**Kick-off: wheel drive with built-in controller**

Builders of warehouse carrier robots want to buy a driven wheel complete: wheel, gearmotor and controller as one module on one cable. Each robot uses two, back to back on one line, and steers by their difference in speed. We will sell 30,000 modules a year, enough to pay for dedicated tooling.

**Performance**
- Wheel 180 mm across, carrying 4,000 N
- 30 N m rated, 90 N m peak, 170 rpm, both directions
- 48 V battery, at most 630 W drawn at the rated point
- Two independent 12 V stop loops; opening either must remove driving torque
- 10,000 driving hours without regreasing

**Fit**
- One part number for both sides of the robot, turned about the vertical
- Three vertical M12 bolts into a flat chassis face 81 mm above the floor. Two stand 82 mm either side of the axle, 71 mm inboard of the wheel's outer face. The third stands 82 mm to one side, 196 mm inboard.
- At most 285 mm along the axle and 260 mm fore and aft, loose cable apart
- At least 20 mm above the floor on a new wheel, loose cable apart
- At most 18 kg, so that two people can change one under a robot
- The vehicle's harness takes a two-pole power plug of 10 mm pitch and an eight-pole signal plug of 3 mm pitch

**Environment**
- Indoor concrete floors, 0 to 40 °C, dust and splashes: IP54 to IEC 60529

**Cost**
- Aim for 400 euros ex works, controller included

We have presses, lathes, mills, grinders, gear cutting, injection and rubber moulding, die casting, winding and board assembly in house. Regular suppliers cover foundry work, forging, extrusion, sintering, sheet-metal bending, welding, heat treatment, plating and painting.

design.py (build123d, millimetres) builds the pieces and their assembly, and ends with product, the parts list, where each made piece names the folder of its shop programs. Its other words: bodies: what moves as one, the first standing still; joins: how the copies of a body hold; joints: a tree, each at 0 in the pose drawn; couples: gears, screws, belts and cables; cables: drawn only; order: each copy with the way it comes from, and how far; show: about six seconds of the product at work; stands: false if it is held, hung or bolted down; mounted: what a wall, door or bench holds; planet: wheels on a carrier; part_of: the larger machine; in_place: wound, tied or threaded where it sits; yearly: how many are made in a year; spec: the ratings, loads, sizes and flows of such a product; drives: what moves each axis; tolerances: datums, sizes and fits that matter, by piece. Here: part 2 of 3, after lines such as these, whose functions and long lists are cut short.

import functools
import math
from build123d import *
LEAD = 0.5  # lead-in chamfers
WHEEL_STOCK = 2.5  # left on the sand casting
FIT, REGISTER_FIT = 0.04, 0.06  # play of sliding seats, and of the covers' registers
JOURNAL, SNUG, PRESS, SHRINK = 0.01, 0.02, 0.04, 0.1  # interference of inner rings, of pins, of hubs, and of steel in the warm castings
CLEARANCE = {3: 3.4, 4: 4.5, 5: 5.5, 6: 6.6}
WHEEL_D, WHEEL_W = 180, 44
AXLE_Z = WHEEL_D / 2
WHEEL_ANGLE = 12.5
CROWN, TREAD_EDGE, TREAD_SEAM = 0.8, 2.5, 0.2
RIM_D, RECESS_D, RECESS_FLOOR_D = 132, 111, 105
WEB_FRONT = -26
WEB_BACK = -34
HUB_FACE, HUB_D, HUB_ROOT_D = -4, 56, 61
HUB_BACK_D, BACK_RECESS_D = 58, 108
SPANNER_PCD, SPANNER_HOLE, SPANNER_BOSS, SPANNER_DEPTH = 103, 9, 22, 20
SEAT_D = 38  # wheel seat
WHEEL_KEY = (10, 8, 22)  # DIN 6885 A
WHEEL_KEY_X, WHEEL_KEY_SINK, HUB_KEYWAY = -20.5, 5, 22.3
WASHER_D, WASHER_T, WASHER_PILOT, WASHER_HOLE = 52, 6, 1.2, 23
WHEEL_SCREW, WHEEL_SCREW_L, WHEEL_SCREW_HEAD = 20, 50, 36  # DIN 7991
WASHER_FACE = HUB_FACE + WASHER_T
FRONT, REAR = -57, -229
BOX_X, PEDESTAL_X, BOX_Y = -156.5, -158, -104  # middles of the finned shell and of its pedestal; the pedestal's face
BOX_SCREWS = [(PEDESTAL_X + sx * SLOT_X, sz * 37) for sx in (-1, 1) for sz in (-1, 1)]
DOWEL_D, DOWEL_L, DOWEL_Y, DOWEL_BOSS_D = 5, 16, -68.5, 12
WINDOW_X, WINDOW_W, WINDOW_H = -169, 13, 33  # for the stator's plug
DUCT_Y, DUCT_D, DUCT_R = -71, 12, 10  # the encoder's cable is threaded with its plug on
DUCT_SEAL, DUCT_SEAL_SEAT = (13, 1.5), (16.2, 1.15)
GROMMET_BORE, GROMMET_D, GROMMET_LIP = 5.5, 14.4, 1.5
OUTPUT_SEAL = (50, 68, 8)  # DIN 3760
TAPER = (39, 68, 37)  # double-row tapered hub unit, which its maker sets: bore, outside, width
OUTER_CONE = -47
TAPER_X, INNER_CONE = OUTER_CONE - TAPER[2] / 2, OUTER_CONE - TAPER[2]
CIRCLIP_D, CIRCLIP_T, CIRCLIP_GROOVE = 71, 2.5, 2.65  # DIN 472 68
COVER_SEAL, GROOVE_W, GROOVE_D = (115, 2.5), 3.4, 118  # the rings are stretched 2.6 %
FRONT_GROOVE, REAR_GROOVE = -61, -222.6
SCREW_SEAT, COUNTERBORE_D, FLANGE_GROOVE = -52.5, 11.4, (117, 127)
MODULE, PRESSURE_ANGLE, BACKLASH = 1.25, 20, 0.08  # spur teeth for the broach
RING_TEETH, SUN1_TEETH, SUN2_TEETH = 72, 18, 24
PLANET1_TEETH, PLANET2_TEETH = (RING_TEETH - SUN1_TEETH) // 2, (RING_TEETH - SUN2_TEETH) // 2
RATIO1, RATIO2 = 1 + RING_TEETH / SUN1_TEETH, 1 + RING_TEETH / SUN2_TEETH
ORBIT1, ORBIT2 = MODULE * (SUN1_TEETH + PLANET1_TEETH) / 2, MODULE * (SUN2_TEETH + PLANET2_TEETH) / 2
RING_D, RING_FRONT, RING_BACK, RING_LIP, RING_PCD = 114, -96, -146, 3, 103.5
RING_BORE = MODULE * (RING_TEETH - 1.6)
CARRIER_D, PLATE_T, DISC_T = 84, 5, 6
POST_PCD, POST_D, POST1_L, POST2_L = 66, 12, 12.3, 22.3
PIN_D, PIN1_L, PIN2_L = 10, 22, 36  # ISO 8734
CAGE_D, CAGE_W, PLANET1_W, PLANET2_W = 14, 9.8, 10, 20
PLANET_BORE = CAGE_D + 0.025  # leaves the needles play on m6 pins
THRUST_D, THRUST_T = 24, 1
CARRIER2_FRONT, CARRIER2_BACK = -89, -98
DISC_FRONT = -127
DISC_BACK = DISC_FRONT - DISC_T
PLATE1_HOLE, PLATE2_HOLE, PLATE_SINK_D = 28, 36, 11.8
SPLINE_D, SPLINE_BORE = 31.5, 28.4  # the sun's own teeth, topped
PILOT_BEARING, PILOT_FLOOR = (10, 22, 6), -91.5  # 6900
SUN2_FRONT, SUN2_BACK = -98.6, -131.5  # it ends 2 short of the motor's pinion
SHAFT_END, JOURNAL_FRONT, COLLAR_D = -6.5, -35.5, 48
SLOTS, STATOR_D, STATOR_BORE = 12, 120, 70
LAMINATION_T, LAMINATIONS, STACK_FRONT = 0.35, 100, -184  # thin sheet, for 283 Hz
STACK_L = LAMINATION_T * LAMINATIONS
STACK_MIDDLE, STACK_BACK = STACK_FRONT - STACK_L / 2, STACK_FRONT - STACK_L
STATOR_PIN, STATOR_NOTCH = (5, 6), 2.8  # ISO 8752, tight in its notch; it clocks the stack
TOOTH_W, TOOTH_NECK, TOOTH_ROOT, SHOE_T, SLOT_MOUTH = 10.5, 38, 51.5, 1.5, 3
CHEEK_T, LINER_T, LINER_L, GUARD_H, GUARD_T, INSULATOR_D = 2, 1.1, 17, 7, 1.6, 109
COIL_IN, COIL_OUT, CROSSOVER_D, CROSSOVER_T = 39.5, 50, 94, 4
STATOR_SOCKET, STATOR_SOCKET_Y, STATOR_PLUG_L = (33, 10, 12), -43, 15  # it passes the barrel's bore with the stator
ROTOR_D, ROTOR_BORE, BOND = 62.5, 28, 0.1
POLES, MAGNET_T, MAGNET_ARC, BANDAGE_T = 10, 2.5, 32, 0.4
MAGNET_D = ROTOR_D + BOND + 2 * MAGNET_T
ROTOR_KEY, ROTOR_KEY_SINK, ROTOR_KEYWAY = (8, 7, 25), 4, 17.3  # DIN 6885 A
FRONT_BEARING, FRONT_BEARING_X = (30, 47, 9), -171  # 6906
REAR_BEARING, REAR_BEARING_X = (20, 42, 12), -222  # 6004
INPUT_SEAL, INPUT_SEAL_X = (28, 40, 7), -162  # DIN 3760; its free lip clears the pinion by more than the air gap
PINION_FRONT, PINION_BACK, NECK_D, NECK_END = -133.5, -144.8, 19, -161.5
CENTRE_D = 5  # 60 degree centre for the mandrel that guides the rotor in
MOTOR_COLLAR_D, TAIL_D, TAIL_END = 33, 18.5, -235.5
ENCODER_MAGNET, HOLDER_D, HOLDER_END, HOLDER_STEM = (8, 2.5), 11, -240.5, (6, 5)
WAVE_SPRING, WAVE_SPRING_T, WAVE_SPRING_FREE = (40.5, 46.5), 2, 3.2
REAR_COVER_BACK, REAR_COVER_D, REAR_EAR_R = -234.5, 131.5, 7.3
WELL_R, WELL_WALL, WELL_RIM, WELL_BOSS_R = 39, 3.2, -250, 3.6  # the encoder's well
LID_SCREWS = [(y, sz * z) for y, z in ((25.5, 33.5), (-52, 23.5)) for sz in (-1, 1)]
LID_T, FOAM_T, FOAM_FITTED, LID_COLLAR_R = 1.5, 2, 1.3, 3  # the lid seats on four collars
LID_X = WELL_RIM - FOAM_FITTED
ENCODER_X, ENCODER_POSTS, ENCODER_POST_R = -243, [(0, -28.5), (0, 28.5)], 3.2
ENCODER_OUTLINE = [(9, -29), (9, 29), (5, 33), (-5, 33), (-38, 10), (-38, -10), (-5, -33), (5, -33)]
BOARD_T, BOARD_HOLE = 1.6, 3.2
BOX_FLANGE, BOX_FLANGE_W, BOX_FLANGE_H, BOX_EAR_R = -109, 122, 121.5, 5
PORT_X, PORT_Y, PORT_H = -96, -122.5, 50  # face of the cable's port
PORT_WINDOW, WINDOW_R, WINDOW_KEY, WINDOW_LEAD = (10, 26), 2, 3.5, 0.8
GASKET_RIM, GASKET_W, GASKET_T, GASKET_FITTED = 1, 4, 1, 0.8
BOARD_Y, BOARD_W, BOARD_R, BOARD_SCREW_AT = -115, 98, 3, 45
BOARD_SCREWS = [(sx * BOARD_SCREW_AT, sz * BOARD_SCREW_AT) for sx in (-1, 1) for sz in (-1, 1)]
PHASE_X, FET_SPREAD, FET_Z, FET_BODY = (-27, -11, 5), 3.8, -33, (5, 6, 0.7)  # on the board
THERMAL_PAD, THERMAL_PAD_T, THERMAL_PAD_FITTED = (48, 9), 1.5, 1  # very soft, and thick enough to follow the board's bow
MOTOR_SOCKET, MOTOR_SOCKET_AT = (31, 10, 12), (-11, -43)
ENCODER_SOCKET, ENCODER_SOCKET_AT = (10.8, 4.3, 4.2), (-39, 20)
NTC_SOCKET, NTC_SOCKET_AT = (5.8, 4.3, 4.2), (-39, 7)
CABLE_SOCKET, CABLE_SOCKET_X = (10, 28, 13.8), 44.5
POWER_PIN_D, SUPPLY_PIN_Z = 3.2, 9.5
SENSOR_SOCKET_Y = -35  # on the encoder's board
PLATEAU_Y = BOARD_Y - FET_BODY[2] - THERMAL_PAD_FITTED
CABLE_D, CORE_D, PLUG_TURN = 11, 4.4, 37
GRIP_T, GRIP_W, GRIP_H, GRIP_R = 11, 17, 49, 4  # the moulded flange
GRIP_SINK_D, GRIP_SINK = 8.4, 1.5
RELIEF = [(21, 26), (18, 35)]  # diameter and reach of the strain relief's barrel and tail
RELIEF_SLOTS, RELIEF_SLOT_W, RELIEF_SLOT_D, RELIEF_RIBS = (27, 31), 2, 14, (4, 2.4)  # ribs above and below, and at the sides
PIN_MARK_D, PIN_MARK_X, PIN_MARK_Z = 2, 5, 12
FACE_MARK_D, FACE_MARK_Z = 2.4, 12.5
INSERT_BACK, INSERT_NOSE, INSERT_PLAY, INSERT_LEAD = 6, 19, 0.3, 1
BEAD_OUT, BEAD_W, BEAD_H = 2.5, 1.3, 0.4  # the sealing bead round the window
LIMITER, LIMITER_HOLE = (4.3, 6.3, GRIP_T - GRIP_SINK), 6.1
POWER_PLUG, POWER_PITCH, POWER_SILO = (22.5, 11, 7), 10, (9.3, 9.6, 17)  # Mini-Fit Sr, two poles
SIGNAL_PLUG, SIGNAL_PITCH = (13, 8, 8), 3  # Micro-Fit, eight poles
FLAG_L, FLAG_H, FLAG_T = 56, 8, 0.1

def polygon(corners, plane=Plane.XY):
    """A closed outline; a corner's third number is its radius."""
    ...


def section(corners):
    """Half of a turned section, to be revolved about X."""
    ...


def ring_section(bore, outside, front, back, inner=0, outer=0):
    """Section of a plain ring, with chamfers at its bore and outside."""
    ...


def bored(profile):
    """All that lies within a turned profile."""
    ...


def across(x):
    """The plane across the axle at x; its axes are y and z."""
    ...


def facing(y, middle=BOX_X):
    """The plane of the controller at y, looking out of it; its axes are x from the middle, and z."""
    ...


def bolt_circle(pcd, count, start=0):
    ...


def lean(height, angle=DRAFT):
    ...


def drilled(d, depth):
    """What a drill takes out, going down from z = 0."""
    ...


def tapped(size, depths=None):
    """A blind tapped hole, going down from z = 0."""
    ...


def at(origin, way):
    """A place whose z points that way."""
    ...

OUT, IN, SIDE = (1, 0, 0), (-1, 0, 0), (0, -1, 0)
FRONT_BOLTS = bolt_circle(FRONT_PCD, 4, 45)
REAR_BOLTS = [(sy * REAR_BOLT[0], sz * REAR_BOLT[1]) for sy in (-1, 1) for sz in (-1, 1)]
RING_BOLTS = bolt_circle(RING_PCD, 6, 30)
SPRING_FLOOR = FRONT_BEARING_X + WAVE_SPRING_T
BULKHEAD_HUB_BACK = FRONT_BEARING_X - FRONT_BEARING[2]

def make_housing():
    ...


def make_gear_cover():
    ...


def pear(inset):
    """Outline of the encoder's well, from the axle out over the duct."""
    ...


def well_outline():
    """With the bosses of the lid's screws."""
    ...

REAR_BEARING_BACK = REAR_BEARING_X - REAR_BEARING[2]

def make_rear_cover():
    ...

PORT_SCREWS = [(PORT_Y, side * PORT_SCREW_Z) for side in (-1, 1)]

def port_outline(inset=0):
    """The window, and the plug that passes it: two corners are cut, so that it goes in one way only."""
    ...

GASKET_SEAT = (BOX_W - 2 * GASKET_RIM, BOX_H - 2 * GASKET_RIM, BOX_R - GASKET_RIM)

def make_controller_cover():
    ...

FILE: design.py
# ================================================================ cable flange
def make_cable_flange():
    """Moulded on the cable; its origin is the middle of its sealing face."""
    (barrel_d, barrel_end), (tail_d, tail_end) = RELIEF
    with BuildPart() as flange:
        with BuildSketch(across(0)):
            RectangleRounded(GRIP_W, GRIP_H, GRIP_R)
        extrude(amount=GRIP_T)
        fillet(flange.faces().sort_by(Axis.X)[-1].edges(), 1)
        revolve(section([(GRIP_T - 3, 0), (GRIP_T - 3, GRIP_W - 1), (GRIP_T + 3, barrel_d, 0.5), (barrel_end, barrel_d - 0.5, 0.3), (barrel_end, tail_d + 1.5),
                         (tail_end, tail_d, 0.8), (tail_end, 0)]), Axis.X)
        for way in (-1, 1):
            with BuildSketch(Plane.XZ.offset(way * RELIEF_RIBS[0] / 2)):
                with Locations(*[(x + RELIEF_SLOT_W / 2, side * (RELIEF_RIBS[1] + barrel_d) / 2) for x in RELIEF_SLOTS for side in (-1, 1)]):
                    SlotOverall(barrel_d, RELIEF_SLOT_W, rotation=90)
            extrude(amount=way * barrel_d, mode=Mode.SUBTRACT)
        revolve(section(ring_section(0, RELIEF_SLOT_D, tail_end, barrel_end)), Axis.X)
        revolve(section(ring_section(0, CABLE_D, tail_end, INSERT_BACK)), Axis.X, mode=Mode.SUBTRACT)
        extrude(across(0) * port_outline(INSERT_PLAY), INSERT_BACK, dir=OUT, mode=Mode.SUBTRACT)
        with BuildSketch(across(0)):
            RectangleRounded(PORT_WINDOW[0] + 2 * BEAD_OUT, PORT_WINDOW[1] + 2 * BEAD_OUT, WINDOW_R + BEAD_OUT)
            offset(amount=-BEAD_W, mode=Mode.SUBTRACT)
        extrude(amount=-BEAD_H)
        with Locations(*[at((GRIP_T, 0, z), OUT) for y, z in PORT_SCREWS]):
            CounterBoreHole(LIMITER_HOLE / 2, GRIP_SINK_D / 2, GRIP_SINK, GRIP_T)
        with Locations(*[at((PIN_MARK_X, sy * GRIP_W / 2, sz * PIN_MARK_Z), (0, sy, 0)) for sy in (-1, 1) for sz in (-1, 1)]):
            Hole(PIN_MARK_D / 2, 2.5)
        with Locations(*[at((GRIP_T, 0, side * FACE_MARK_Z), OUT) for side in (-1, 1)]):
            Hole(FACE_MARK_D / 2, 0.25)
    return flange.part


# ================================================================ wheel
SPANNER_HOLES = bolt_circle(SPANNER_PCD, 2)
WHEEL_PARTING = (WEB_FRONT + WEB_BACK) / 2


@functools.cache
def wheel_casting():
    """Parted in the middle of the web."""
    face, back = WHEEL_STOCK, -WHEEL_W - WHEEL_STOCK
    slope = (RECESS_D - RECESS_FLOOR_D) / -WEB_FRONT
    with BuildPart() as core:
        revolve(section([(HUB_FACE + WHEEL_STOCK, 0), (HUB_FACE + WHEEL_STOCK, HUB_D - 0.5), (WEB_FRONT, HUB_ROOT_D, 5), (WEB_FRONT, RECESS_FLOOR_D, 4),
                         (face, RECESS_D + slope * face), (face, RIM_D + 2 * WHEEL_STOCK - 1), (WHEEL_PARTING, RIM_D + 2 * WHEEL_STOCK + 0.5),
                         (back, RIM_D + 2 * WHEEL_STOCK - 0.5), (back, BACK_RECESS_D + 2),
                         (WEB_BACK + 0.5, BACK_RECESS_D, 3), (WEB_BACK + 0.5, HUB_BACK_D + 3), (WEB_BACK - WHEEL_STOCK, HUB_BACK_D - 3), (WEB_BACK - WHEEL_STOCK, 0)]), Axis.X)
        with BuildSketch(across(face)):
            with PolarLocations(SPANNER_PCD / 2, 2):
                Circle(SPANNER_BOSS / 2 - 0.3)
        extrude(amount=WEB_FRONT - 1 - face, taper=-4)
        fillet([e for e in core.edges(Select.NEW) if e.center().X < face - 1], 2.5)
    return core.part


def make_wheel_core():
    with BuildPart() as core:
        add(wheel_casting())
        revolve(section([(HUB_FACE, SEAT_D + 2 * LEAD), (HUB_FACE, HUB_D + 6), (0, HUB_D + 6), (0, RIM_D), (-WHEEL_W, RIM_D), (-WHEEL_W, HUB_BACK_D + 6), (WEB_BACK, HUB_BACK_D + 6),
                         (WEB_BACK, SEAT_D + 2), (WEB_BACK + 1, SEAT_D), (HUB_FACE - LEAD, SEAT_D)]), Axis.X, mode=Mode.INTERSECT)
        with Locations(*[at((0, y, z), OUT) for y, z in SPANNER_HOLES]):
            add(drilled(SPANNER_HOLE, SPANNER_DEPTH), mode=Mode.SUBTRACT)
        with BuildSketch(across(0)):
            Rectangle(HUB_KEYWAY, WHEEL_KEY[0], align=(Align.MIN, Align.CENTER))
        extrude(amount=WEB_BACK, mode=Mode.SUBTRACT)
    return core.part


def make_tread():
    """Crowned, and bonded to the iron rim."""
    shoulder = WHEEL_D / 2 - CROWN
    with BuildPart() as tread:
        with BuildSketch() as profile:
            with BuildLine():
                Polyline((0, shoulder), (0, RIM_D / 2), (-WHEEL_W, RIM_D / 2), (-WHEEL_W, shoulder))
                ThreePointArc((0, shoulder), (-WHEEL_W / 2, WHEEL_D / 2 - TREAD_SEAM), (-WHEEL_W, shoulder))
            make_face()
            fillet(profile.vertices().group_by(Axis.Y)[-1], TREAD_EDGE)
            with Locations((-WHEEL_W / 2, WHEEL_D / 2 - 2 * TREAD_SEAM)):  # the mould's parting line
                RegularPolygon(2 * TREAD_SEAM, 4)
        revolve(axis=Axis.X)
    return tread.part


SINK_D = WHEEL_SCREW_HEAD + 0.4
WASHER_BACK = HUB_FACE - WASHER_PILOT
WASHER_OUTSIDE = [(WASHER_FACE, WASHER_D - 0.8), (WASHER_FACE - 0.4, WASHER_D), (HUB_FACE, WASHER_D), (HUB_FACE, SEAT_D - 0.3), (WASHER_BACK, SEAT_D - 0.3)]
WASHER_INSIDE = [(WASHER_FACE, SINK_D), (WASHER_FACE - 0.3, SINK_D), (WASHER_FACE - 0.3 - (SINK_D - WASHER_HOLE) / 2, WASHER_HOLE), (WASHER_BACK, WASHER_HOLE)]


def make_wheel_washer():
    with BuildPart() as washer:
        revolve(section([*WASHER_OUTSIDE, *reversed(WASHER_INSIDE)]), Axis.X)
    return washer.part


# ================================================================ screws: origin under the head, or on top of a flat one, shank toward -z
def screw(corners, key, socket):
    """A hexagon socket screw from its (radius, z) outline."""
    top = corners[0][1]
    with BuildPart() as part:
        revolve(polygon([(0, top), *corners, (0, corners[-1][1])], Plane.XZ), Axis.Z)
        with BuildSketch(Plane.XY.offset(top)):
            RegularPolygon(key / 2, 6, major_radius=False)
        extrude(amount=-socket, mode=Mode.SUBTRACT)
    return part.part


def tip(d, length):
    return [(d / 2, 0.1 * d - length), (0.4 * d, -length)]


def make_cap_screw(d, length):
    """ISO 4762."""
    head, key = {4: (7, 3), 6: (10, 5)}[d]
    return screw([(head / 2 - 0.08 * d, d), (head / 2, 0.9 * d), (head / 2, 0), (d / 2, 0), *tip(d, length)], key, 0.55 * d)


def make_button_screw(d, length):
    """ISO 7380."""
    return screw([(0.42 * d, 0.55 * d), (0.72 * d, 0.36 * d, 0.6 * d), (0.875 * d, 0.08 * d), (0.875 * d, 0), (d / 2, 0), *tip(d, length)], 4, 0.35 * d)


def make_flat_screw(d, length):
    """ISO 10642 and DIN 7991."""
    head, land, key = {5: (11.2, 0, 3), WHEEL_SCREW: (WHEEL_SCREW_HEAD, 0.5, 12)}[d]
    rim = list(dict.fromkeys([(head / 2, 0), (head / 2, -land)]))
    return screw([*rim, (d / 2, -land - (head - d) / 2), *tip(d, length)], key, min(0.44 * d, 6))


def make_pan_screw(d, length):
    """ISO 7045."""
    head, height = {3: (5.6, 2.4), 4: (8, 3.1)}[d]
    with BuildPart() as part:
        revolve(polygon([(0, height), (0.36 * head, height, 0.45 * height), (head / 2, 0.45 * height), (head / 2, 0), (d / 2, 0), *tip(d, length), (0, -length)], Plane.XZ), Axis.Z)
        for plane in (Plane.XZ, Plane.YZ):
            extrude(polygon([(-0.6 * d, height), (0.6 * d, height), (0.15 * d, 0.6), (-0.15 * d, 0.6)], plane), 0.12 * d, both=True, mode=Mode.SUBTRACT)
    return part.part


# ================================================================ reducer
def half_tooth(teeth, r, thinner):
    """Half the angle of an involute tooth at radius r, in degrees."""
    pitch_r, angle = MODULE * teeth / 2, math.radians(PRESSURE_ANGLE)
    here = math.acos(min(pitch_r * math.cos(angle) / r, 1))
    return math.degrees((math.pi * MODULE / 2 - thinner) / 2 / pitch_r + math.tan(angle) - angle - math.tan(here) + here)


def polar(r, angle):
    return r * math.cos(math.radians(angle)), r * math.sin(math.radians(angle))


def tip_d(teeth):
    return MODULE * (teeth + 2)


def flank_radii(inner, outer):
    return [inner + (outer - inner) * (k / 5) ** 1.5 for k in range(6)]


def hobbed_gaps(teeth):
    """The gaps of an external gear that has a tooth on +y."""
    base, middle = MODULE * teeth / 2 * math.cos(math.radians(PRESSURE_ANGLE)), 180 / teeth
    flank = [(r, middle - half_tooth(teeth, r, BACKLASH)) for r in flank_radii(base, tip_d(teeth) / 2 + 0.2)]
    left, right = [polar(r, middle + a) for r, a in flank], [polar(r, middle - a) for r, a in flank]
    with BuildSketch() as gap:
        with BuildLine():
            Spline(left)
            Spline(right)
            ThreePointArc(left[0], polar(MODULE * (teeth / 2 - 1.25), middle), right[0])
            Line(left[-1], right[-1])
        make_face()
    return Sketch([gap.face().rotate(Axis.Z, 2 * middle * k) for k in range(teeth)])


def broach_flank(teeth, bore, major, thinner):
    """One side of a broached gap, as (radius, angle)."""
    return [(r, half_tooth(teeth, r, thinner)) for r in flank_radii(bore / 2 - 0.1, major / 2)]


def broached_gaps(teeth, bore, major, thinner):
    """The gaps of internal teeth; one lies on +y."""
    flank = broach_flank(teeth, bore, major, thinner)
    left, right = [polar(r, a) for r, a in flank], [polar(r, -a) for r, a in flank]
    with BuildSketch() as gap:
        with BuildLine():
            Spline(left)
            Spline(right)
            ThreePointArc(left[-1], (major / 2, 0), right[-1])
            Line(left[0], right[0])
        make_face()
    return Sketch([gap.face().rotate(Axis.Z, 360 * k / teeth) for k in range(teeth)])


RING_GAPS = (RING_TEETH, RING_BORE, MODULE * (RING_TEETH + 2.5), -BACKLASH)
SPLINE_GAPS = (SUN2_TEETH, SPLINE_BORE, SPLINE_D, BACKLASH - FIT)
RING_SECTION = ring_section(RING_BORE, RING_D - FIT, RING_FRONT, RING_BACK, LEAD, LEAD)


def make_ring_gear():
    with BuildPart() as ring:
        revolve(section(RING_SECTION), Axis.X)
        extrude(across(RING_FRONT) * broached_gaps(*RING_GAPS), RING_BACK - RING_FRONT, dir=OUT, mode=Mode.SUBTRACT)
        with Locations(*[at((RING_FRONT, y, z), OUT) for y, z in RING_BOLTS]):
            Hole(CLEARANCE[6] / 2)
    return ring.part


def planet_section(teeth, width):
    return ring_section(PLANET_BORE, tip_d(teeth), 0, -width, 0.3, LEAD)


def planet(teeth, width):
    """Its origin is the middle of its front face."""
    with BuildPart() as gear:
        revolve(section(planet_section(teeth, width)), Axis.X)
        extrude(across(0) * hobbed_gaps(teeth), width, dir=IN, mode=Mode.SUBTRACT)
    return gear.part


def make_first_planet():
    return planet(PLANET1_TEETH, PLANET1_W)


def make_output_planet():
    return planet(PLANET2_TEETH, PLANET2_W)


PILOT_BACK = PILOT_FLOOR - PILOT_BEARING[2]
PILOT_D = PILOT_BEARING[0] + JOURNAL
SUN2_PROFILE = [(PILOT_FLOOR, PILOT_D - 1), (PILOT_FLOOR - LEAD, PILOT_D), (PILOT_BACK, PILOT_D), (PILOT_BACK, PILOT_D + 3), (SUN2_FRONT, PILOT_D + 3),
                (SUN2_FRONT, tip_d(SUN2_TEETH) - 1), (SUN2_FRONT - LEAD, tip_d(SUN2_TEETH)), (DISC_FRONT, tip_d(SUN2_TEETH)), (DISC_FRONT, SPLINE_D + PRESS),
                (SUN2_BACK + LEAD, SPLINE_D + PRESS), (SUN2_BACK, SPLINE_D - 1)]


def make_output_sun():
    with BuildPart() as sun:
        revolve(bored(SUN2_PROFILE), Axis.X)
        extrude(across(SUN2_FRONT) * hobbed_gaps(SUN2_TEETH), SUN2_FRONT - SUN2_BACK, dir=IN, mode=Mode.SUBTRACT)
    return sun.part


PINS1, PINS2, POSTS = bolt_circle(2 * ORBIT1, 3), bolt_circle(2 * ORBIT2, 3), bolt_circle(POST_PCD, 3, 60)
PIN_HOLE = PIN_D - SNUG


def make_carrier_disc():
    """Flat on z = 0."""
    with BuildPart() as disc:
        with BuildSketch():
            Circle(CARRIER_D / 2)
            Circle(SPLINE_BORE / 2, mode=Mode.SUBTRACT)
            with Locations(*POSTS):
                Circle(5 / 2, mode=Mode.SUBTRACT)  # tapped M5
        extrude(amount=DISC_T)
        extrude(broached_gaps(*SPLINE_GAPS), DISC_T, dir=(0, 0, 1), mode=Mode.SUBTRACT)
        with Locations(*[(x, y, DISC_T) for x, y in PINS1]):
            CounterSinkHole(PIN_HOLE / 2, PIN_D / 2 + LEAD, counter_sink_angle=90)
    return disc.part


def carrier_plate(pins, hole):
    """Flat on z = 0, the screws' heads on top."""
    with BuildPart() as plate:
        with BuildSketch():
            Circle(CARRIER_D / 2)
            Circle(hole / 2, mode=Mode.SUBTRACT)
            with Locations(*pins):
                Circle(PIN_HOLE / 2, mode=Mode.SUBTRACT)
        extrude(amount=PLATE_T)
        with Locations(*[(x, y, PLATE_T) for x, y in POSTS]):
            CounterSinkHole(CLEARANCE[5] / 2, PLATE_SINK_D / 2, counter_sink_angle=90)
    return plate.part


def make_first_carrier_plate():
    return carrier_plate(PINS1, PLATE1_HOLE)


def make_output_carrier_plate():
    return carrier_plate(PINS2, PLATE2_HOLE)


def ring(bore, outside, width, inner=0, outer=0):
    """A plain ring whose origin is the middle of its front face."""
    with BuildPart() as part:
        revolve(section(ring_section(bore, outside, 0, -width, inner, outer)), Axis.X)
    return part.part


def make_first_post():
    return ring(CLEARANCE[5], POST_D, POST1_L, 0, 0.3)


def make_output_post():
    return ring(CLEARANCE[5], POST_D, POST2_L, 0, 0.3)


def keyseat(key, x, floor):
    """The pocket for a DIN 6885 A key, open toward +y."""
    with BuildSketch(Plane((x, floor, 0), x_dir=OUT, z_dir=(0, 1, 0))) as seat:
        SlotOverall(key[2], key[0])
    return seat.sketch


JOURNAL_D = TAPER[0] + JOURNAL
OUTPUT_PROFILE = [(SHAFT_END, SEAT_D - 2), (SHAFT_END - 1, SEAT_D - SNUG), (JOURNAL_FRONT, SEAT_D - SNUG), (JOURNAL_FRONT - 2, JOURNAL_D), (INNER_CONE, JOURNAL_D, 0.8),
                  (INNER_CONE, COLLAR_D), (CARRIER2_FRONT, COLLAR_D + 2), (CARRIER2_FRONT, CARRIER_D - 1), (CARRIER2_FRONT - LEAD, CARRIER_D),
                  (CARRIER2_BACK + LEAD, CARRIER_D), (CARRIER2_BACK, CARRIER_D - 1)]
PILOT_POCKET = PILOT_BEARING[1] + 0.03  # room for retaining compound
PILOT_SEAT = [(CARRIER2_BACK, PILOT_POCKET + 2 * LEAD), (CARRIER2_BACK + LEAD, PILOT_POCKET), (PILOT_FLOOR, PILOT_POCKET), (PILOT_FLOOR, PILOT_BEARING[1] - 4),
              (PILOT_FLOOR + 1, PILOT_BEARING[1] - 4)]
SHAFT_MOUTH = 23


def make_output_shaft():
    """Wheel shaft and output carrier in one forging."""
    with BuildPart() as shaft:
        revolve(bored(OUTPUT_PROFILE), Axis.X)
        revolve(bored(PILOT_SEAT), Axis.X, mode=Mode.SUBTRACT)
        with Locations(at((SHAFT_END, 0, 0), OUT)):
            add(tapped(WHEEL_SCREW), mode=Mode.SUBTRACT)
            Cone(WHEEL_SCREW / 2 - 2, SHAFT_MOUTH / 2, (SHAFT_MOUTH - WHEEL_SCREW) / 2 + 2, align=(Align.CENTER, Align.CENTER, Align.MAX), mode=Mode.SUBTRACT)
        extrude(keyseat(WHEEL_KEY, WHEEL_KEY_X, SEAT_D / 2 - WHEEL_KEY_SINK), WHEEL_KEY[1], mode=Mode.SUBTRACT)
        with Locations(*[at((CARRIER2_BACK, y, z), IN) for y, z in PINS2]):
            CounterSinkHole(PIN_HOLE / 2, PIN_D / 2 + LEAD, CARRIER2_FRONT - CARRIER2_BACK, 90)
        with Locations(*[at((CARRIER2_BACK, y, z), IN) for y, z in POSTS]):
            Hole(5 / 2, CARRIER2_FRONT - CARRIER2_BACK)  # tapped M5
    return shaft.part


SLEEVE = (TAPER[0] - JOURNAL, OUTPUT_SEAL[0], WEB_BACK - OUTER_CONE, LEAD, 1)


def make_seal_sleeve():
    return ring(*SLEEVE)


# ================================================================ motor
def slot_outline(inset=0):
    """The winding room between one tooth and the next."""
    half = 180 / SLOTS
    turn = lambda u, v: polar(math.hypot(u, v), math.degrees(math.atan2(v, u)) - half)
    side = [(STATOR_BORE / 2 + SHOE_T, -SLOT_MOUTH / 2), turn(TOOTH_NECK, TOOTH_W / 2), turn(TOOTH_ROOT, TOOTH_W / 2)]
    with BuildSketch() as slot:
        add(polygon([*side, (TOOTH_ROOT / math.cos(math.radians(half)), 0), *[(u, -v) for u, v in reversed(side)]]))
        if inset:
            offset(amount=-inset, kind=Kind.INTERSECTION)
    return slot.sketch


def slot_pattern():
    return PolarLocations(0, SLOTS, 180 / SLOTS)


def stator_notch():
    floor, edge, side = STATOR_NOTCH - STATOR_D / 2, -STATOR_D / 2 - 0.3, STATOR_PIN[0] / 2
    return polygon([(edge, -side), (floor, -side, 0.5), (floor, side, 0.5), (edge, side)])


def make_stator_lamination():
    """Flat on z = 0."""
    with BuildPart() as lamination:
        with BuildSketch():
            Circle((STATOR_D + SHRINK) / 2)
            Circle(STATOR_BORE / 2, mode=Mode.SUBTRACT)
            with slot_pattern():
                add(slot_outline(), mode=Mode.SUBTRACT)
                Rectangle(TOOTH_NECK, SLOT_MOUTH, align=(Align.MIN, Align.CENTER), mode=Mode.SUBTRACT)
            add(stator_notch(), mode=Mode.SUBTRACT)
        extrude(amount=LAMINATION_T)
    return lamination.part


LINER_PLAY = 0.05
INSULATOR_BORE = STATOR_BORE + 1.4


def make_stator_insulator():
    """Its cheek lies on the stack at z = 0; the slot liners point down, the coil guards up."""
    with BuildPart() as liner:
        extrude(slot_outline(LINER_PLAY), LINER_L, dir=(0, 0, -1), taper=0.5)
    with BuildPart() as room:
        extrude(Plane.XY.offset(CHEEK_T) * slot_outline(LINER_PLAY + LINER_T + 0.05), CHEEK_T + LINER_L, dir=(0, 0, -1), taper=-0.5)
        with BuildSketch(Plane.XY.offset(CHEEK_T)):
            Rectangle(TOOTH_NECK + 3, SLOT_MOUTH + 1, align=(Align.MIN, Align.CENTER))
        extrude(amount=-CHEEK_T - LINER_L, taper=-0.5)
    with BuildPart() as insulator:
        with BuildSketch():
            Circle(INSULATOR_D / 2)
            Circle(INSULATOR_BORE / 2, mode=Mode.SUBTRACT)
        extrude(amount=CHEEK_T)
        with slot_pattern():
            add(liner.part)
        with slot_pattern():
            add(room.part, mode=Mode.SUBTRACT)
        with BuildSketch(Plane.XY.offset(CHEEK_T)):
            Circle(INSULATOR_D / 2)
            Circle(INSULATOR_D / 2 - GUARD_T, mode=Mode.SUBTRACT)
            with PolarLocations(INSULATOR_BORE / 2 + GUARD_T, SLOTS):
                Rectangle(GUARD_T, TOOTH_W + 1.5)
        extrude(amount=GUARD_H, taper=1)
    return insulator.part


COIL_BORE = (TOOTH_W + 2 * (LINER_PLAY + LINER_T + 0.1), STACK_L + 2 * CHEEK_T)
CROSSOVER_X = WINDOW_X - STATOR_SOCKET[1] / 2

def make_winding():
    """Twelve needle-wound coils and the ring of wires that joins them in star; the needle's lane is as wide as the slot's mouth."""
    def turns(u):
        width = 2 * u * math.tan(math.pi / SLOTS) - SLOT_MOUTH / math.cos(math.pi / SLOTS)
        with BuildSketch(Plane((STACK_MIDDLE, u, 0), x_dir=(0, 0, 1), z_dir=(0, 1, 0))) as outline:
            RectangleRounded(width, COIL_BORE[1] + width - COIL_BORE[0], 0.3 * width)
        return outline.sketch

    with BuildPart() as coil:
        loft([turns(COIL_IN), turns(COIL_OUT)], ruled=True)
        with Locations((STACK_MIDDLE, TOOTH_NECK, 0)):
            Box(COIL_BORE[1], STATOR_BORE, COIL_BORE[0], mode=Mode.SUBTRACT)
    with BuildPart() as winding:
        revolve(section(ring_section(CROSSOVER_D - 1.5 * CROSSOVER_T, CROSSOVER_D + 1.5 * CROSSOVER_T, CROSSOVER_X, CROSSOVER_X - CROSSOVER_T, 1, 1)), Axis.X)
        add([coil.part.rotate(Axis.X, 360 * k / SLOTS) for k in range(SLOTS)])
    return winding.part


PINION_D, TRACK_D = tip_d(SUN1_TEETH), INPUT_SEAL[0]
FRONT_JOURNAL, REAR_JOURNAL, ROTOR_SEAT = FRONT_BEARING[0] + JOURNAL, REAR_BEARING[0] + JOURNAL, ROTOR_BORE + PRESS
MOTOR_SHAFT_FRONT = [(PINION_FRONT, PINION_D - 1.2), (PINION_FRONT - 0.6, PINION_D), (PINION_BACK, PINION_D), (PINION_BACK, NECK_D), (NECK_END + 6.5, NECK_D),
                     (NECK_END + 3, TRACK_D - 2.7), (NECK_END, TRACK_D), (FRONT_BEARING_X + 1.5, TRACK_D), (FRONT_BEARING_X, FRONT_JOURNAL),
                     (BULKHEAD_HUB_BACK, FRONT_JOURNAL), (BULKHEAD_HUB_BACK, MOTOR_COLLAR_D)]
MOTOR_SHAFT_REAR = [(STACK_FRONT, MOTOR_COLLAR_D), (STACK_FRONT, ROTOR_SEAT), (STACK_BACK + 1, ROTOR_SEAT), (STACK_BACK - 1, REAR_JOURNAL + 6), (REAR_BEARING_X, REAR_JOURNAL + 6),
                    (REAR_BEARING_X, REAR_JOURNAL), (REAR_BEARING_BACK + 0.2, REAR_JOURNAL), (TAIL_END, TAIL_D)]


def make_motor_shaft():
    """The first sun is cut on its nose; pinion, seal track and journal each stand a step higher, so that lip and bearing pass freely."""
    with BuildPart() as shaft:
        revolve(bored(MOTOR_SHAFT_FRONT + MOTOR_SHAFT_REAR), Axis.X)
        extrude(across(PINION_FRONT) * hobbed_gaps(SUN1_TEETH), PINION_FRONT - PINION_BACK, dir=IN, mode=Mode.SUBTRACT)
        extrude(keyseat(ROTOR_KEY, STACK_MIDDLE, ROTOR_BORE / 2 - ROTOR_KEY_SINK), ROTOR_KEY[1], mode=Mode.SUBTRACT)
        with Locations(at((TAIL_END, 0, 0), IN)):
            Hole(HOLDER_STEM[0] / 2, HOLDER_STEM[1] + 1)
        revolve(section([(PINION_FRONT, 0), (PINION_FRONT, CENTRE_D), (PINION_FRONT - lean(CENTRE_D / 2, 60), 0)]), Axis.X, mode=Mode.SUBTRACT)
    return shaft.part


STEM_D, STEM_END = HOLDER_STEM[0] - BOND, TAIL_END + HOLDER_STEM[1]
HOLDER_PROFILE = [(STEM_END, STEM_D - 2 * LEAD), (STEM_END - LEAD, STEM_D), (TAIL_END, STEM_D), (TAIL_END, HOLDER_D), (HOLDER_END + 0.3, HOLDER_D), (HOLDER_END, HOLDER_D - 0.6)]


def make_magnet_holder():
    """Keeps the encoder's magnet off the steel shaft, which would short its field."""
    with BuildPart() as holder:
        revolve(bored(HOLDER_PROFILE), Axis.X)
        with Locations(at((HOLDER_END, 0, 0), IN)):
            Hole((ENCODER_MAGNET[0] + BOND) / 2, ENCODER_MAGNET[1])
    return holder.part


ROTOR_SECTION = ring_section(ROTOR_BORE, ROTOR_D, STACK_FRONT, STACK_BACK, LEAD, LEAD)


def make_rotor_core():
    with BuildPart() as core:
        revolve(section(ROTOR_SECTION), Axis.X)
        with BuildSketch(across(STACK_FRONT)):
            Rectangle(ROTOR_KEYWAY, ROTOR_KEY[0], align=(Align.MIN, Align.CENTER))
        extrude(amount=-STACK_L, mode=Mode.SUBTRACT)
    return core.part


def make_rotor_magnet():
    """One pole."""
    with BuildPart() as magnet:
        revolve(section(ring_section(ROTOR_D + BOND, MAGNET_D, STACK_FRONT, STACK_BACK, 0, 0.3)), Axis.X, MAGNET_ARC)
    return magnet.part


# ================================================================ lid, gaskets and boards; all flat on z = 0
def make_encoder_lid():
    with BuildPart() as lid:
        with BuildSketch():
            add(well_outline())
            with Locations(*LID_SCREWS):
                Circle(CLEARANCE[3] / 2, mode=Mode.SUBTRACT)
        extrude(amount=LID_T)
    return lid.part


def make_lid_gasket():
    """Closed-cell EPDM with an adhesive back."""
    with BuildPart() as gasket:
        with BuildSketch():
            add(pear(0))
            add(pear(WELL_WALL), mode=Mode.SUBTRACT)
        extrude(amount=FOAM_T)
    return gasket.part


def make_controller_gasket():
    with BuildPart() as gasket:
        with BuildSketch():
            RectangleRounded(GASKET_SEAT[0] - 0.6, GASKET_SEAT[1] - 0.6, GASKET_SEAT[2] - 0.3)
            offset(amount=-GASKET_W, mode=Mode.SUBTRACT)
        extrude(amount=GASKET_T)
    return gasket.part


def make_thermal_pad():
    with BuildPart() as pad:
        with BuildSketch():
            RectangleRounded(*THERMAL_PAD, 1.5)
        extrude(amount=THERMAL_PAD_T)
    return pad.part


def make_controller_board():
    with BuildPart() as board:
        with BuildSketch():
            RectangleRounded(BOARD_W, BOARD_W, BOARD_R)
            with Locations(*BOARD_SCREWS):
                Circle(BOARD_HOLE / 2, mode=Mode.SUBTRACT)
            with Locations(*[(CABLE_SOCKET_X, side * SUPPLY_PIN_Z) for side in (-1, 1)], *[(MOTOR_SOCKET_AT[0] + k * POWER_PITCH, -MOTOR_SOCKET_AT[1]) for k in (-1, 0, 1)]):
                Circle(POWER_PIN_D / 2, mode=Mode.SUBTRACT)
        extrude(amount=BOARD_T)
    return board.part


def make_encoder_board():
    with BuildPart() as board:
        with BuildSketch():
            add(polygon(ENCODER_OUTLINE))
            with Locations(*ENCODER_POSTS):
                Circle(BOARD_HOLE / 2, mode=Mode.SUBTRACT)
        extrude(amount=BOARD_T)
    return board.part


# ================================================================ bought parts
def upright_ring(bore, outside, height, edge=0):
    """Standing on z = 0."""
    with BuildPart() as part:
        revolve(polygon([(d / 2, z) for z, d in ring_section(bore, outside, height, 0, 0, edge)], Plane.XZ), Axis.Z)
    return part.part


def ball_row(size, play=0):
    """The room that the balls sweep."""
    bore, outside, width = size
    with BuildPart() as row:
        with Locations((0, 0, width / 2)):
            Torus((bore + outside) / 4, 0.14 * (outside - bore) + play)
    return row.part


def make_bearing_inner(size, shoulder):
    """With its balls."""
    with BuildPart() as inner:
        add([upright_ring(size[0], shoulder, size[2]), ball_row(size)])
    return inner.part


def make_bearing_outer(size, shoulder):
    """With its seals."""
    with BuildPart() as outer:
        add(upright_ring(shoulder + 0.5, size[1], size[2], 0.3))
        add(ball_row(size, SNUG), mode=Mode.SUBTRACT)
    return outer.part


def race(x):
    """The cup's inside diameter, x behind its face."""
    return TAPER[1] - 6 - 2 * lean(x, 12)


def make_taper_cones():
    """Both cones with their rollers, about their middle; they come clipped together, nose to nose."""
    bore, face = TAPER[0], TAPER[2] / 2
    half = [(face - 1, bore), (face, bore + 2), (face, bore + 13), (face - 3, bore + 13), (face - 3, race(3) - 0.06), (3, race(face - 3) - 0.06), (3, bore + 7)]
    with BuildPart() as cones:
        revolve(section([(side * x, d) for side in (1, -1) for x, d in half[::side]]), Axis.X)
    return cones.part


def make_taper_cup():
    """Both races in one ring, about its middle."""
    face = TAPER[2] / 2
    half = [(2, race(face - 2)), (face, race(0)), (face, TAPER[1] - 2), (face - 1, TAPER[1])]
    with BuildPart() as cup:
        revolve(section([(side * x, d) for side in (1, -1) for x, d in half[::side]]), Axis.X)
    return cup.part


def make_circlip():
    """DIN 472, as it sits in its groove; flat on z = 0."""
    with BuildPart() as clip:
        with BuildSketch():
            Circle(CIRCLIP_D / 2)
            with Locations((1.3, 0)):
                Circle(CIRCLIP_D / 2 - 4.8, mode=Mode.SUBTRACT)
            Rectangle(CIRCLIP_D, 0.3 * CIRCLIP_D, align=(Align.MIN, Align.CENTER), mode=Mode.SUBTRACT)
            with Locations(*[polar(CIRCLIP_D / 2 - 4, side * 22) for side in (-1, 1)]):
                Circle(3.8)
                Circle(1.5, mode=Mode.SUBTRACT)
        extrude(amount=CIRCLIP_T)
    return clip.part


def make_lip_seal(bore, outside, width):
    """DIN 3760 A; its closed face is at x = 0, and its lip is drawn into the shaft."""
    with BuildPart() as seal:
        revolve(section([(0, bore + 1.5), (0, outside), (0.5 - width, outside), (-width, outside - 1), (-width, outside - 4), (-2, outside - 4), (-2, bore + 6),
                         (1 - width, bore + 6), (1 - width, bore + 2), (2.2 - width, bore - 0.4), (-2.5, bore + 1.5)]), Axis.X)
    return seal.part


def make_o_ring(bore, cord):
    with BuildPart() as part:
        Torus((bore + cord) / 2, cord / 2)
    return part.part


def make_grommet():
    """Slit, to go over the encoder's leads."""
    front, lip = REAR - LEAD, REAR_COVER_BACK - GROMMET_LIP
    with BuildPart() as grommet:
        revolve(section([(front, GROMMET_BORE), (front, DUCT_D - 1), (front - LEAD, DUCT_D + 0.3), (REAR_COVER_BACK, DUCT_D + 0.3), (REAR_COVER_BACK, GROMMET_D),
                         (lip, GROMMET_D, 0.8), (lip, GROMMET_BORE, 0.8)]), Axis.X)
    return grommet.part


def make_key(width, height, length):
    """DIN 6885 A, lying on y = 0."""
    with BuildPart() as key:
        extrude(keyseat((width, height, length), 0, 0), height)
    return key.part


def block(width, depth, height):
    with BuildPart() as part:
        Box(width, depth, height, align=(Align.CENTER, Align.CENTER, Align.MIN))
    return part.part


def keyed_outline(width, depth):
    """A plug's section, with two corners cut so that it goes in one way."""
    w, d, cut = width / 2, depth / 2, depth / 4
    return polygon([(-w, -d), (w, -d), (w, d - cut), (w - cut, d), (cut - w, d), (-w, d - cut)])


def make_socket(width, depth, height):
    with BuildPart() as socket:
        add(block(width, depth, height))
        extrude(Plane.XY.offset(height / 4) * keyed_outline(width - 0.5 * depth, 0.7 * depth), height, mode=Mode.SUBTRACT)
    return socket.part


def make_plug(width, depth, height, body=None):
    """In its socket's coordinates."""
    with BuildPart() as plug:
        extrude(Plane.XY.offset(height / 4) * keyed_outline(width - 0.5 * depth + PRESS, 0.7 * depth + PRESS), 0.75 * height)
        chamfer(plug.edges().group_by(Axis.Z)[0], 0.08 * depth)
        with Locations((0, 0, height)):
            add(block(width - 0.48 * depth, 0.96 * depth, body or height / 2))
    return plug.part


def make_cable_insert():
    """The contact carrier that the flange is moulded on; in the flange's coordinates."""
    with BuildPart() as insert:
        extrude(across(INSERT_BACK) * port_outline(INSERT_PLAY), INSERT_BACK + INSERT_NOSE, dir=IN)
        chamfer(insert.edges().group_by(Axis.X)[0], INSERT_LEAD)
    return insert.part


def make_cable_socket():
    """In the flange's coordinates."""
    with BuildPart() as socket:
        with Locations((BOX_X + CABLE_SOCKET_X - PORT_X, BOARD_Y - CABLE_SOCKET[2] / 2 - PORT_Y, 0)):
            Box(CABLE_SOCKET[0], CABLE_SOCKET[2], CABLE_SOCKET[1])
        extrude(across(0) * port_outline(INSERT_PLAY - FIT / 2), INSERT_NOSE + LEAD, dir=IN, mode=Mode.SUBTRACT)
        chamfer(socket.faces().sort_by(Axis.X)[-1].inner_wires()[0].edges(), WINDOW_LEAD)
    return socket.part


def make_power_plug():
    """The wires enter at z = 0."""
    width, depth, base = POWER_PLUG
    with BuildPart() as plug:
        add(block(width, depth, base))
        with GridLocations(POWER_PITCH, 0, 2, 1):
            add(block(POWER_SILO[0], POWER_SILO[1], base + POWER_SILO[2]))
        with BuildSketch(Plane.XY.offset(base + POWER_SILO[2])):
            with GridLocations(POWER_PITCH, 0, 2, 1):
                Rectangle(POWER_SILO[0] - 3, POWER_SILO[1] - 5)
        extrude(amount=-POWER_SILO[2], mode=Mode.SUBTRACT)
        Box(1.6, depth, base - 1, mode=Mode.SUBTRACT)
        with Locations((0, depth / 2, 2)):  # latch
            add(block(7, 3, base + 6))
    return plug.part


def make_signal_plug():
    width, depth, base = SIGNAL_PLUG
    with BuildPart() as plug:
        add(block(width, depth, base))
        with GridLocations(SIGNAL_PITCH, SIGNAL_PITCH, 4, 2):
            add(block(SIGNAL_PITCH - 0.6, SIGNAL_PITCH - 0.6, base + 6))
        with Locations((0, depth / 2, 0)):  # latch
            add(block(4, 4, base + 4))
    return plug.part


def make_cable_flag():
    """A film tag wrapped round the cable, which runs along x."""
    root, top = (CABLE_D + FLAG_T) / 2, CABLE_D / 2 + FLAG_H
    with BuildPart() as flag:
        revolve(section(ring_section(CABLE_D, CABLE_D + 2 * FLAG_T, 0, -FLAG_L)), Axis.X)
        extrude(polygon([(0, root), (-4, top, 2), (-FLAG_L + 14, top - 2.5), (-FLAG_L, top + 1, 0.6), (-FLAG_L + 3, top - 4), (-FLAG_L, root)], Plane.XZ), FLAG_T / 2, both=True)
    return flag.part


# ================================================================ places
AXLE = Location((0, 0, AXLE_Z))


def turned(angle):
    return AXLE * Rot(angle, 0, 0)


def laid(x, way=1):
    """For a piece that stands on z = 0: across the axle at x, its x along y, its top toward the wheel or (-1) away from it."""
    return Location(Plane((x, 0, 0), x_dir=(0, 1, 0), z_dir=(way, 0, 0)))


def on_board(x, z, under=False):
    """On the controller board's inner face, or on the face toward the fins."""
    return AXLE * Location(Plane((BOX_X + x, BOARD_Y + (0 if under else BOARD_T), z), x_dir=OUT, z_dir=(0, -1 if under else 1, 0)))


# every gear stands as the teeth put it when the wheel is at its angle
CARRIER1_ANGLE = RATIO2 * WHEEL_ANGLE + 180 / SUN2_TEETH
MOTOR_ANGLE = RATIO1 * CARRIER1_ANGLE
WHEEL, CARRIER1, ROTOR = turned(WHEEL_ANGLE), turned(CARRIER1_ANGLE), turned(MOTOR_ANGLE)
PIN1_AT = [CARRIER1 * Rot(120 * k, 0, 0) * Pos(0, ORBIT1, 0) for k in range(3)]
PIN2_AT = [WHEEL * Rot(120 * k, 0, 0) * Pos(0, ORBIT2, 0) for k in range(3)]
PLANET1_SPIN, PLANET2_SPIN = -RING_TEETH / PLANET1_TEETH, -RING_TEETH / PLANET2_TEETH
PLATE1_FRONT, PLATE2_FRONT = DISC_BACK - POST1_L, CARRIER2_BACK - POST2_L
PLANET1_X, PLANET2_X = DISC_BACK - (POST1_L - PLANET1_W) / 2, CARRIER2_BACK - (POST2_L - PLANET2_W) / 2
HEAD_SINK = 0.3
PORT = AXLE * Pos(PORT_X, PORT_Y, 0)
FETS = [(x + side * FET_SPREAD, FET_Z) for x in PHASE_X for side in (-1, 1)]
SENSOR_SOCKET = AXLE * Location(Plane((ENCODER_X + ENCODER_SOCKET[1] / 2, SENSOR_SOCKET_Y + ENCODER_SOCKET[2] / 2, 0), x_dir=(0, 0, 1), z_dir=SIDE))
STATOR_SOCKET_AT = AXLE * Location(Plane((WINDOW_X, STATOR_SOCKET_Y, 0), x_dir=(0, 0, 1), z_dir=SIDE))
NTC, NTC_ANGLE = (3, 7, 2), -50  # thermistor on the winding
POWER_PLUG_AT = Location((-270.5, -30, 160.5)) * Rot(0, 0, PLUG_TURN) * Rot(0, -7, 0)
SIGNAL_PLUG_AT = Location((-294, -20, 170)) * Rot(0, 0, PLUG_TURN) * Rot(0, 22, 0) * Rot(0, 0, 70)
FLAG_AT = Location((-35, -102, 21.4)) * Rot(0, -7.5, -1) * Rot(-15, 0, 0)

if __name__ == "__main__":
    m3, m4, m6, m6_long, flange_screw = make_pan_screw(3, 8), make_cap_screw(4, 12), make_cap_screw(6, 16), make_cap_screw(6, 60), make_pan_screw(4, 16)
    m5_short, m5_long, m6_button = make_flat_screw(5, 22), make_flat_screw(5, 35), make_button_screw(6, 16)
    lamination, insulator = make_stator_lamination(), make_stator_insulator()
    planet1, planet2, post1, post2 = make_first_planet(), make_output_planet(), make_first_post(), make_output_post()
    pin1, pin2 = upright_ring(0, PIN_D, PIN1_L, 1), upright_ring(0, PIN_D, PIN2_L, 1)
    cage, thrust = ring(PIN_D + SNUG, CAGE_D, CAGE_W), ring(PIN_D + 0.1, THRUST_D, THRUST_T)
    magnet, cover_seal = make_rotor_magnet(), make_o_ring(GROOVE_D, COVER_SEAL[1])
    limiter = upright_ring(*LIMITER, 0.3)
    fet, encoder_socket, encoder_plug = block(*FET_BODY), make_socket(*ENCODER_SOCKET), make_plug(*ENCODER_SOCKET)
    assembly = Compound(children=[
        AXLE * make_housing(),  # Housing-1
        AXLE * laid(FRONT - DOWEL_L / 2) * Pos(DOWEL_Y, 0, 0) * upright_ring(0, DOWEL_D, DOWEL_L, LEAD),  # Dowel-1
        AXLE * Pos(INPUT_SEAL_X - INPUT_SEAL[2], 0, 0) * Rot(0, 0, 180) * make_lip_seal(*INPUT_SEAL),  # Input seal-1
        *[AXLE * laid(STACK_FRONT - k * LAMINATION_T, -1) * lamination for k in range(LAMINATIONS)],  # Stator lamination
        *[AXLE * place * insulator for place in (laid(STACK_FRONT), laid(STACK_BACK, -1))],  # Stator insulator
        AXLE * make_winding(),  # Stator winding-1
        AXLE * at((STACK_MIDDLE, STATOR_NOTCH - 0.3 - STATOR_D / 2, 0), SIDE) * upright_ring(3, STATOR_PIN[0] + PRESS, STATOR_PIN[1], 0.4),  # Stator pin-1
        turned(NTC_ANGLE) * laid(CROSSOVER_X) * Pos(-CROSSOVER_D / 2, 0, 0) * block(*NTC),  # Thermistor-1
        STATOR_SOCKET_AT * make_socket(*STATOR_SOCKET),  # Stator socket-1
        STATOR_SOCKET_AT * make_plug(*STATOR_SOCKET, STATOR_PLUG_L),  # Stator plug-1
        ROTOR * make_motor_shaft(),  # Motor shaft-1
        ROTOR * Pos(STACK_MIDDLE, ROTOR_BORE / 2 - ROTOR_KEY_SINK, 0) * make_key(*ROTOR_KEY),  # Rotor key-1
        ROTOR * make_rotor_core(),  # Rotor core-1
        *[ROTOR * Rot(360 * k / POLES, 0, 0) * magnet for k in range(POLES)],  # Rotor magnet
        ROTOR * Pos(STACK_FRONT, 0, 0) * ring(MAGNET_D + SNUG, MAGNET_D + 2 * BANDAGE_T, STACK_L),  # Rotor bandage-1
        ROTOR * make_magnet_holder(),  # Magnet holder-1
        ROTOR * laid(HOLDER_END) * upright_ring(0, *ENCODER_MAGNET, 0.15),  # Encoder magnet-1
        ROTOR * laid(FRONT_BEARING_X, -1) * make_bearing_inner(FRONT_BEARING, 35),  # Front bearing inner ring-1
        AXLE * laid(FRONT_BEARING_X, -1) * make_bearing_outer(FRONT_BEARING, 35),  # Front bearing outer ring-1
        ROTOR * laid(REAR_BEARING_X, -1) * make_bearing_inner(REAR_BEARING, 27),  # Rear bearing inner ring-1
        AXLE * laid(REAR_BEARING_X, -1) * make_bearing_outer(REAR_BEARING, 27),  # Rear bearing outer ring-1
        AXLE * Pos(SPRING_FLOOR, 0, 0) * ring(*WAVE_SPRING, WAVE_SPRING_T),  # Wave spring-1
        AXLE * make_rear_cover(),  # Rear cover-1
        *[AXLE * laid(x - GROOVE_W / 2) * cover_seal for x in (REAR_GROOVE, FRONT_GROOVE)],  # Cover O-ring
        AXLE * laid(REAR + DUCT_SEAL_SEAT[1] / 2) * Pos(DUCT_Y, 0, 0) * make_o_ring(*DUCT_SEAL),  # Duct O-ring-1
        AXLE * Pos(0, DUCT_Y, 0) * make_grommet(),  # Duct grommet-1
        *[AXLE * at((REAR_COVER_BACK, y, z), IN) * m6_button for y, z in REAR_BOLTS],  # Rear screw, thread lock
        AXLE * laid(ENCODER_X - BOARD_T) * make_encoder_board(),  # Encoder board-1
        SENSOR_SOCKET * encoder_socket,  # Sensor socket-1
        SENSOR_SOCKET * encoder_plug,  # Encoder plug-1
        *[AXLE * at((ENCODER_X - BOARD_T, y, z), IN) * m3 for y, z in ENCODER_POSTS],  # Pan screw, thread lock
        AXLE * laid(WELL_RIM, -1) * make_lid_gasket(),  # Lid gasket-1
        AXLE * laid(LID_X, -1) * make_encoder_lid(),  # Encoder lid-1
        *[AXLE * at((LID_X - LID_T, y, z), IN) * m3 for y, z in LID_SCREWS],  # Pan screw, thread lock
        AXLE * make_gear_cover(),  # Gear cover-1
        AXLE * Pos(TAPER_X, 0, 0) * make_taper_cup(),  # Wheel bearing cup-1
        WHEEL * Pos(TAPER_X, 0, 0) * make_taper_cones(),  # Wheel bearing cone-1
        AXLE * laid(OUTER_CONE) * make_circlip(),  # Circlip-1
        WHEEL * Pos(WEB_BACK, 0, 0) * make_seal_sleeve(),  # Seal sleeve-1
        AXLE * Pos(OUTER_CONE + CIRCLIP_T + OUTPUT_SEAL[2], 0, 0) * make_lip_seal(*OUTPUT_SEAL),  # Output seal-1
        WHEEL * make_output_shaft(),  # Output shaft-1
        *[place * laid(CARRIER2_FRONT, -1) * pin2 for place in PIN2_AT],  # Output planet pin
        *[place * Pos(PLANET2_X, 0, 0) * Rot(PLANET2_SPIN * WHEEL_ANGLE, 0, 0) * planet2 for place in PIN2_AT],  # Output planet
        *[place * Pos(PLANET2_X - 0.1 - row * PLANET1_W, 0, 0) * cage for row in (0, 1) for place in PIN2_AT],  # Needle cage
        *[place * Pos(x, 0, 0) * thrust for x in (CARRIER2_BACK, PLATE2_FRONT + THRUST_T) for place in PIN2_AT],  # Thrust washer
        *[WHEEL * Pos(CARRIER2_BACK, y, z) * post2 for y, z in POSTS],  # Output post
        WHEEL * laid(PLATE2_FRONT, -1) * make_output_carrier_plate(),  # Output carrier plate-1
        *[WHEEL * at((PLATE2_FRONT - PLATE_T + HEAD_SINK, y, z), IN) * m5_long for y, z in POSTS],  # Output carrier screw, thread lock
        AXLE * make_ring_gear(),  # Ring gear-1
        *[AXLE * at((RING_BACK, y, z), IN) * m6_long for y, z in RING_BOLTS],  # Ring screw, thread lock
        CARRIER1 * make_output_sun(),  # Output sun-1
        CARRIER1 * laid(PILOT_FLOOR, -1) * make_bearing_inner(PILOT_BEARING, 13.8),  # Pilot bearing inner ring-1
        WHEEL * laid(PILOT_FLOOR, -1) * make_bearing_outer(PILOT_BEARING, 13.8),  # Pilot bearing outer ring-1
        CARRIER1 * laid(DISC_FRONT, -1) * make_carrier_disc(),  # Carrier disc-1
        *[place * laid(DISC_FRONT - LEAD, -1) * pin1 for place in PIN1_AT],  # First planet pin
        *[place * Pos(PLANET1_X, 0, 0) * Rot(PLANET1_SPIN * CARRIER1_ANGLE, 0, 0) * planet1 for place in PIN1_AT],  # First planet
        *[place * Pos(PLANET1_X - 0.1, 0, 0) * cage for place in PIN1_AT],  # Needle cage
        *[place * Pos(x, 0, 0) * thrust for x in (DISC_BACK, PLATE1_FRONT + THRUST_T) for place in PIN1_AT],  # Thrust washer
        *[CARRIER1 * Pos(DISC_BACK, y, z) * post1 for y, z in POSTS],  # First post
        CARRIER1 * laid(PLATE1_FRONT, -1) * make_first_carrier_plate(),  # First carrier plate-1
        *[CARRIER1 * at((PLATE1_FRONT - PLATE_T + HEAD_SINK, y, z), IN) * m5_short for y, z in POSTS],  # First carrier screw, thread lock
        *[AXLE * at((SCREW_SEAT, y, z), OUT) * m6 for y, z in FRONT_BOLTS],  # Cover screw, thread lock
        AXLE * make_controller_cover(),  # Controller cover-1
        on_board(PHASE_X[1], FET_Z, True) * Pos(0, 0, BOARD_Y - PLATEAU_Y - THERMAL_PAD_T) * make_thermal_pad(),  # Thermal pad-1
        on_board(0, 0) * Pos(0, 0, -BOARD_T) * make_controller_board(),  # Controller board-1
        *[on_board(x, z, True) * fet for x, z in FETS],  # MOSFET
        PORT * make_cable_socket(),  # Cable socket-1
        on_board(*MOTOR_SOCKET_AT) * make_socket(*MOTOR_SOCKET),  # Motor socket-1
        on_board(*MOTOR_SOCKET_AT) * make_plug(*MOTOR_SOCKET),  # Motor plug-1
        on_board(*ENCODER_SOCKET_AT) * encoder_socket,  # Encoder socket-1
        on_board(*ENCODER_SOCKET_AT) * encoder_plug,  # Encoder plug-2
        on_board(*NTC_SOCKET_AT) * make_socket(*NTC_SOCKET),  # Thermistor socket-1
        on_board(*NTC_SOCKET_AT) * make_plug(*NTC_SOCKET),  # Thermistor plug-1
        *[on_board(x, z) * m3 for x, z in BOARD_SCREWS],  # Pan screw, thread lock
        AXLE * Location(facing(BOX_Y - GASKET_FITTED + GASKET_T, PEDESTAL_X)) * make_controller_gasket(),  # Controller gasket-1
        *[AXLE * at((x, BOX_FLANGE, z), SIDE) * m4 for x, z in BOX_SCREWS],  # Controller screw, thread lock
        PORT * make_cable_insert(),  # Cable insert-1
        PORT * make_cable_flange(),  # Cable flange-1
        *[AXLE * at((PORT_X, y, z), OUT) * limiter for y, z in PORT_SCREWS],  # Compression limiter
        *[AXLE * at((PORT_X + GRIP_T - GRIP_SINK, y, z), OUT) * flange_screw for y, z in PORT_SCREWS],  # Flange screw, thread lock
        POWER_PLUG_AT * make_power_plug(),  # Power plug-1
        SIGNAL_PLUG_AT * make_signal_plug(),  # Signal plug-1
        FLAG_AT * make_cable_flag(),  # Cable tag-1
        WHEEL * Pos(WHEEL_KEY_X, SEAT_D / 2 - WHEEL_KEY_SINK, 0) * make_key(*WHEEL_KEY),  # Wheel key-1
        WHEEL * make_wheel_core(),  # Wheel core-1
        WHEEL * make_tread(),  # Tread-1
        WHEEL * make_wheel_washer(),  # Wheel washer-1
        WHEEL * at((WASHER_FACE, 0, 0), OUT) * make_flat_screw(WHEEL_SCREW, WHEEL_SCREW_L),  # Wheel screw, thread lock-1
    ])


# ================================================================ product
def copies(name, *numbers):
    return [f"{name}-{n}" for n in numbers]


def made(name, material, finish):
    return {name: {"folder": name.lower().replace(" ", "_"), "material": material, "finish": finish}}


def bought(name, material, finish, grams, **more):
    return {"bought": name, "material": material, "finish": finish, "grams": grams, **more}


def ball_bearing(where, number, size, grams):
    """With C3 clearance, which leaves the balls play on the tight journals."""
    name = "sealed deep groove ball bearing {}-2RS C3, {} x {} x {}".format(number, *size)
    return {f"{where} bearing {side} ring": bought(name, BEARING_STEEL, "steel", grams / 2) for side in ("inner", "outer")}


def seat(x, d, size="H7", ra=1.6):
    """A bore or journal on the axle."""
    return {"at": [x, 0, d / 2], "size": size, "position": 0.03, "ra": ra}


def shoulder(x, d, within=0.05):
    return {"at": [x, 0, d / 2], "place": within}


def pin_holes(points):
    return [{"at": list(point), "d": PIN_HOLE, "size": "JS7", "position": 0.03} for point in points]


def put(names, way, travel):
    return {"put": [names] if isinstance(names, str) else names, "from": list(way), "travel": travel}


def spot(place, point=(0, 0, 0), way=None):
    """A point of a cable's way, given in a piece's coordinates."""
    where = (place * Pos(*point)).position
    heading = [] if way is None else [[round(v, 3) for v in (place * Pos(*point) * Pos(*way)).position - where]]
    return ["frame", [round(v, 2) for v in where], *heading]


def run(*points, place=Location()):
    return [spot(place, point) for point in points]
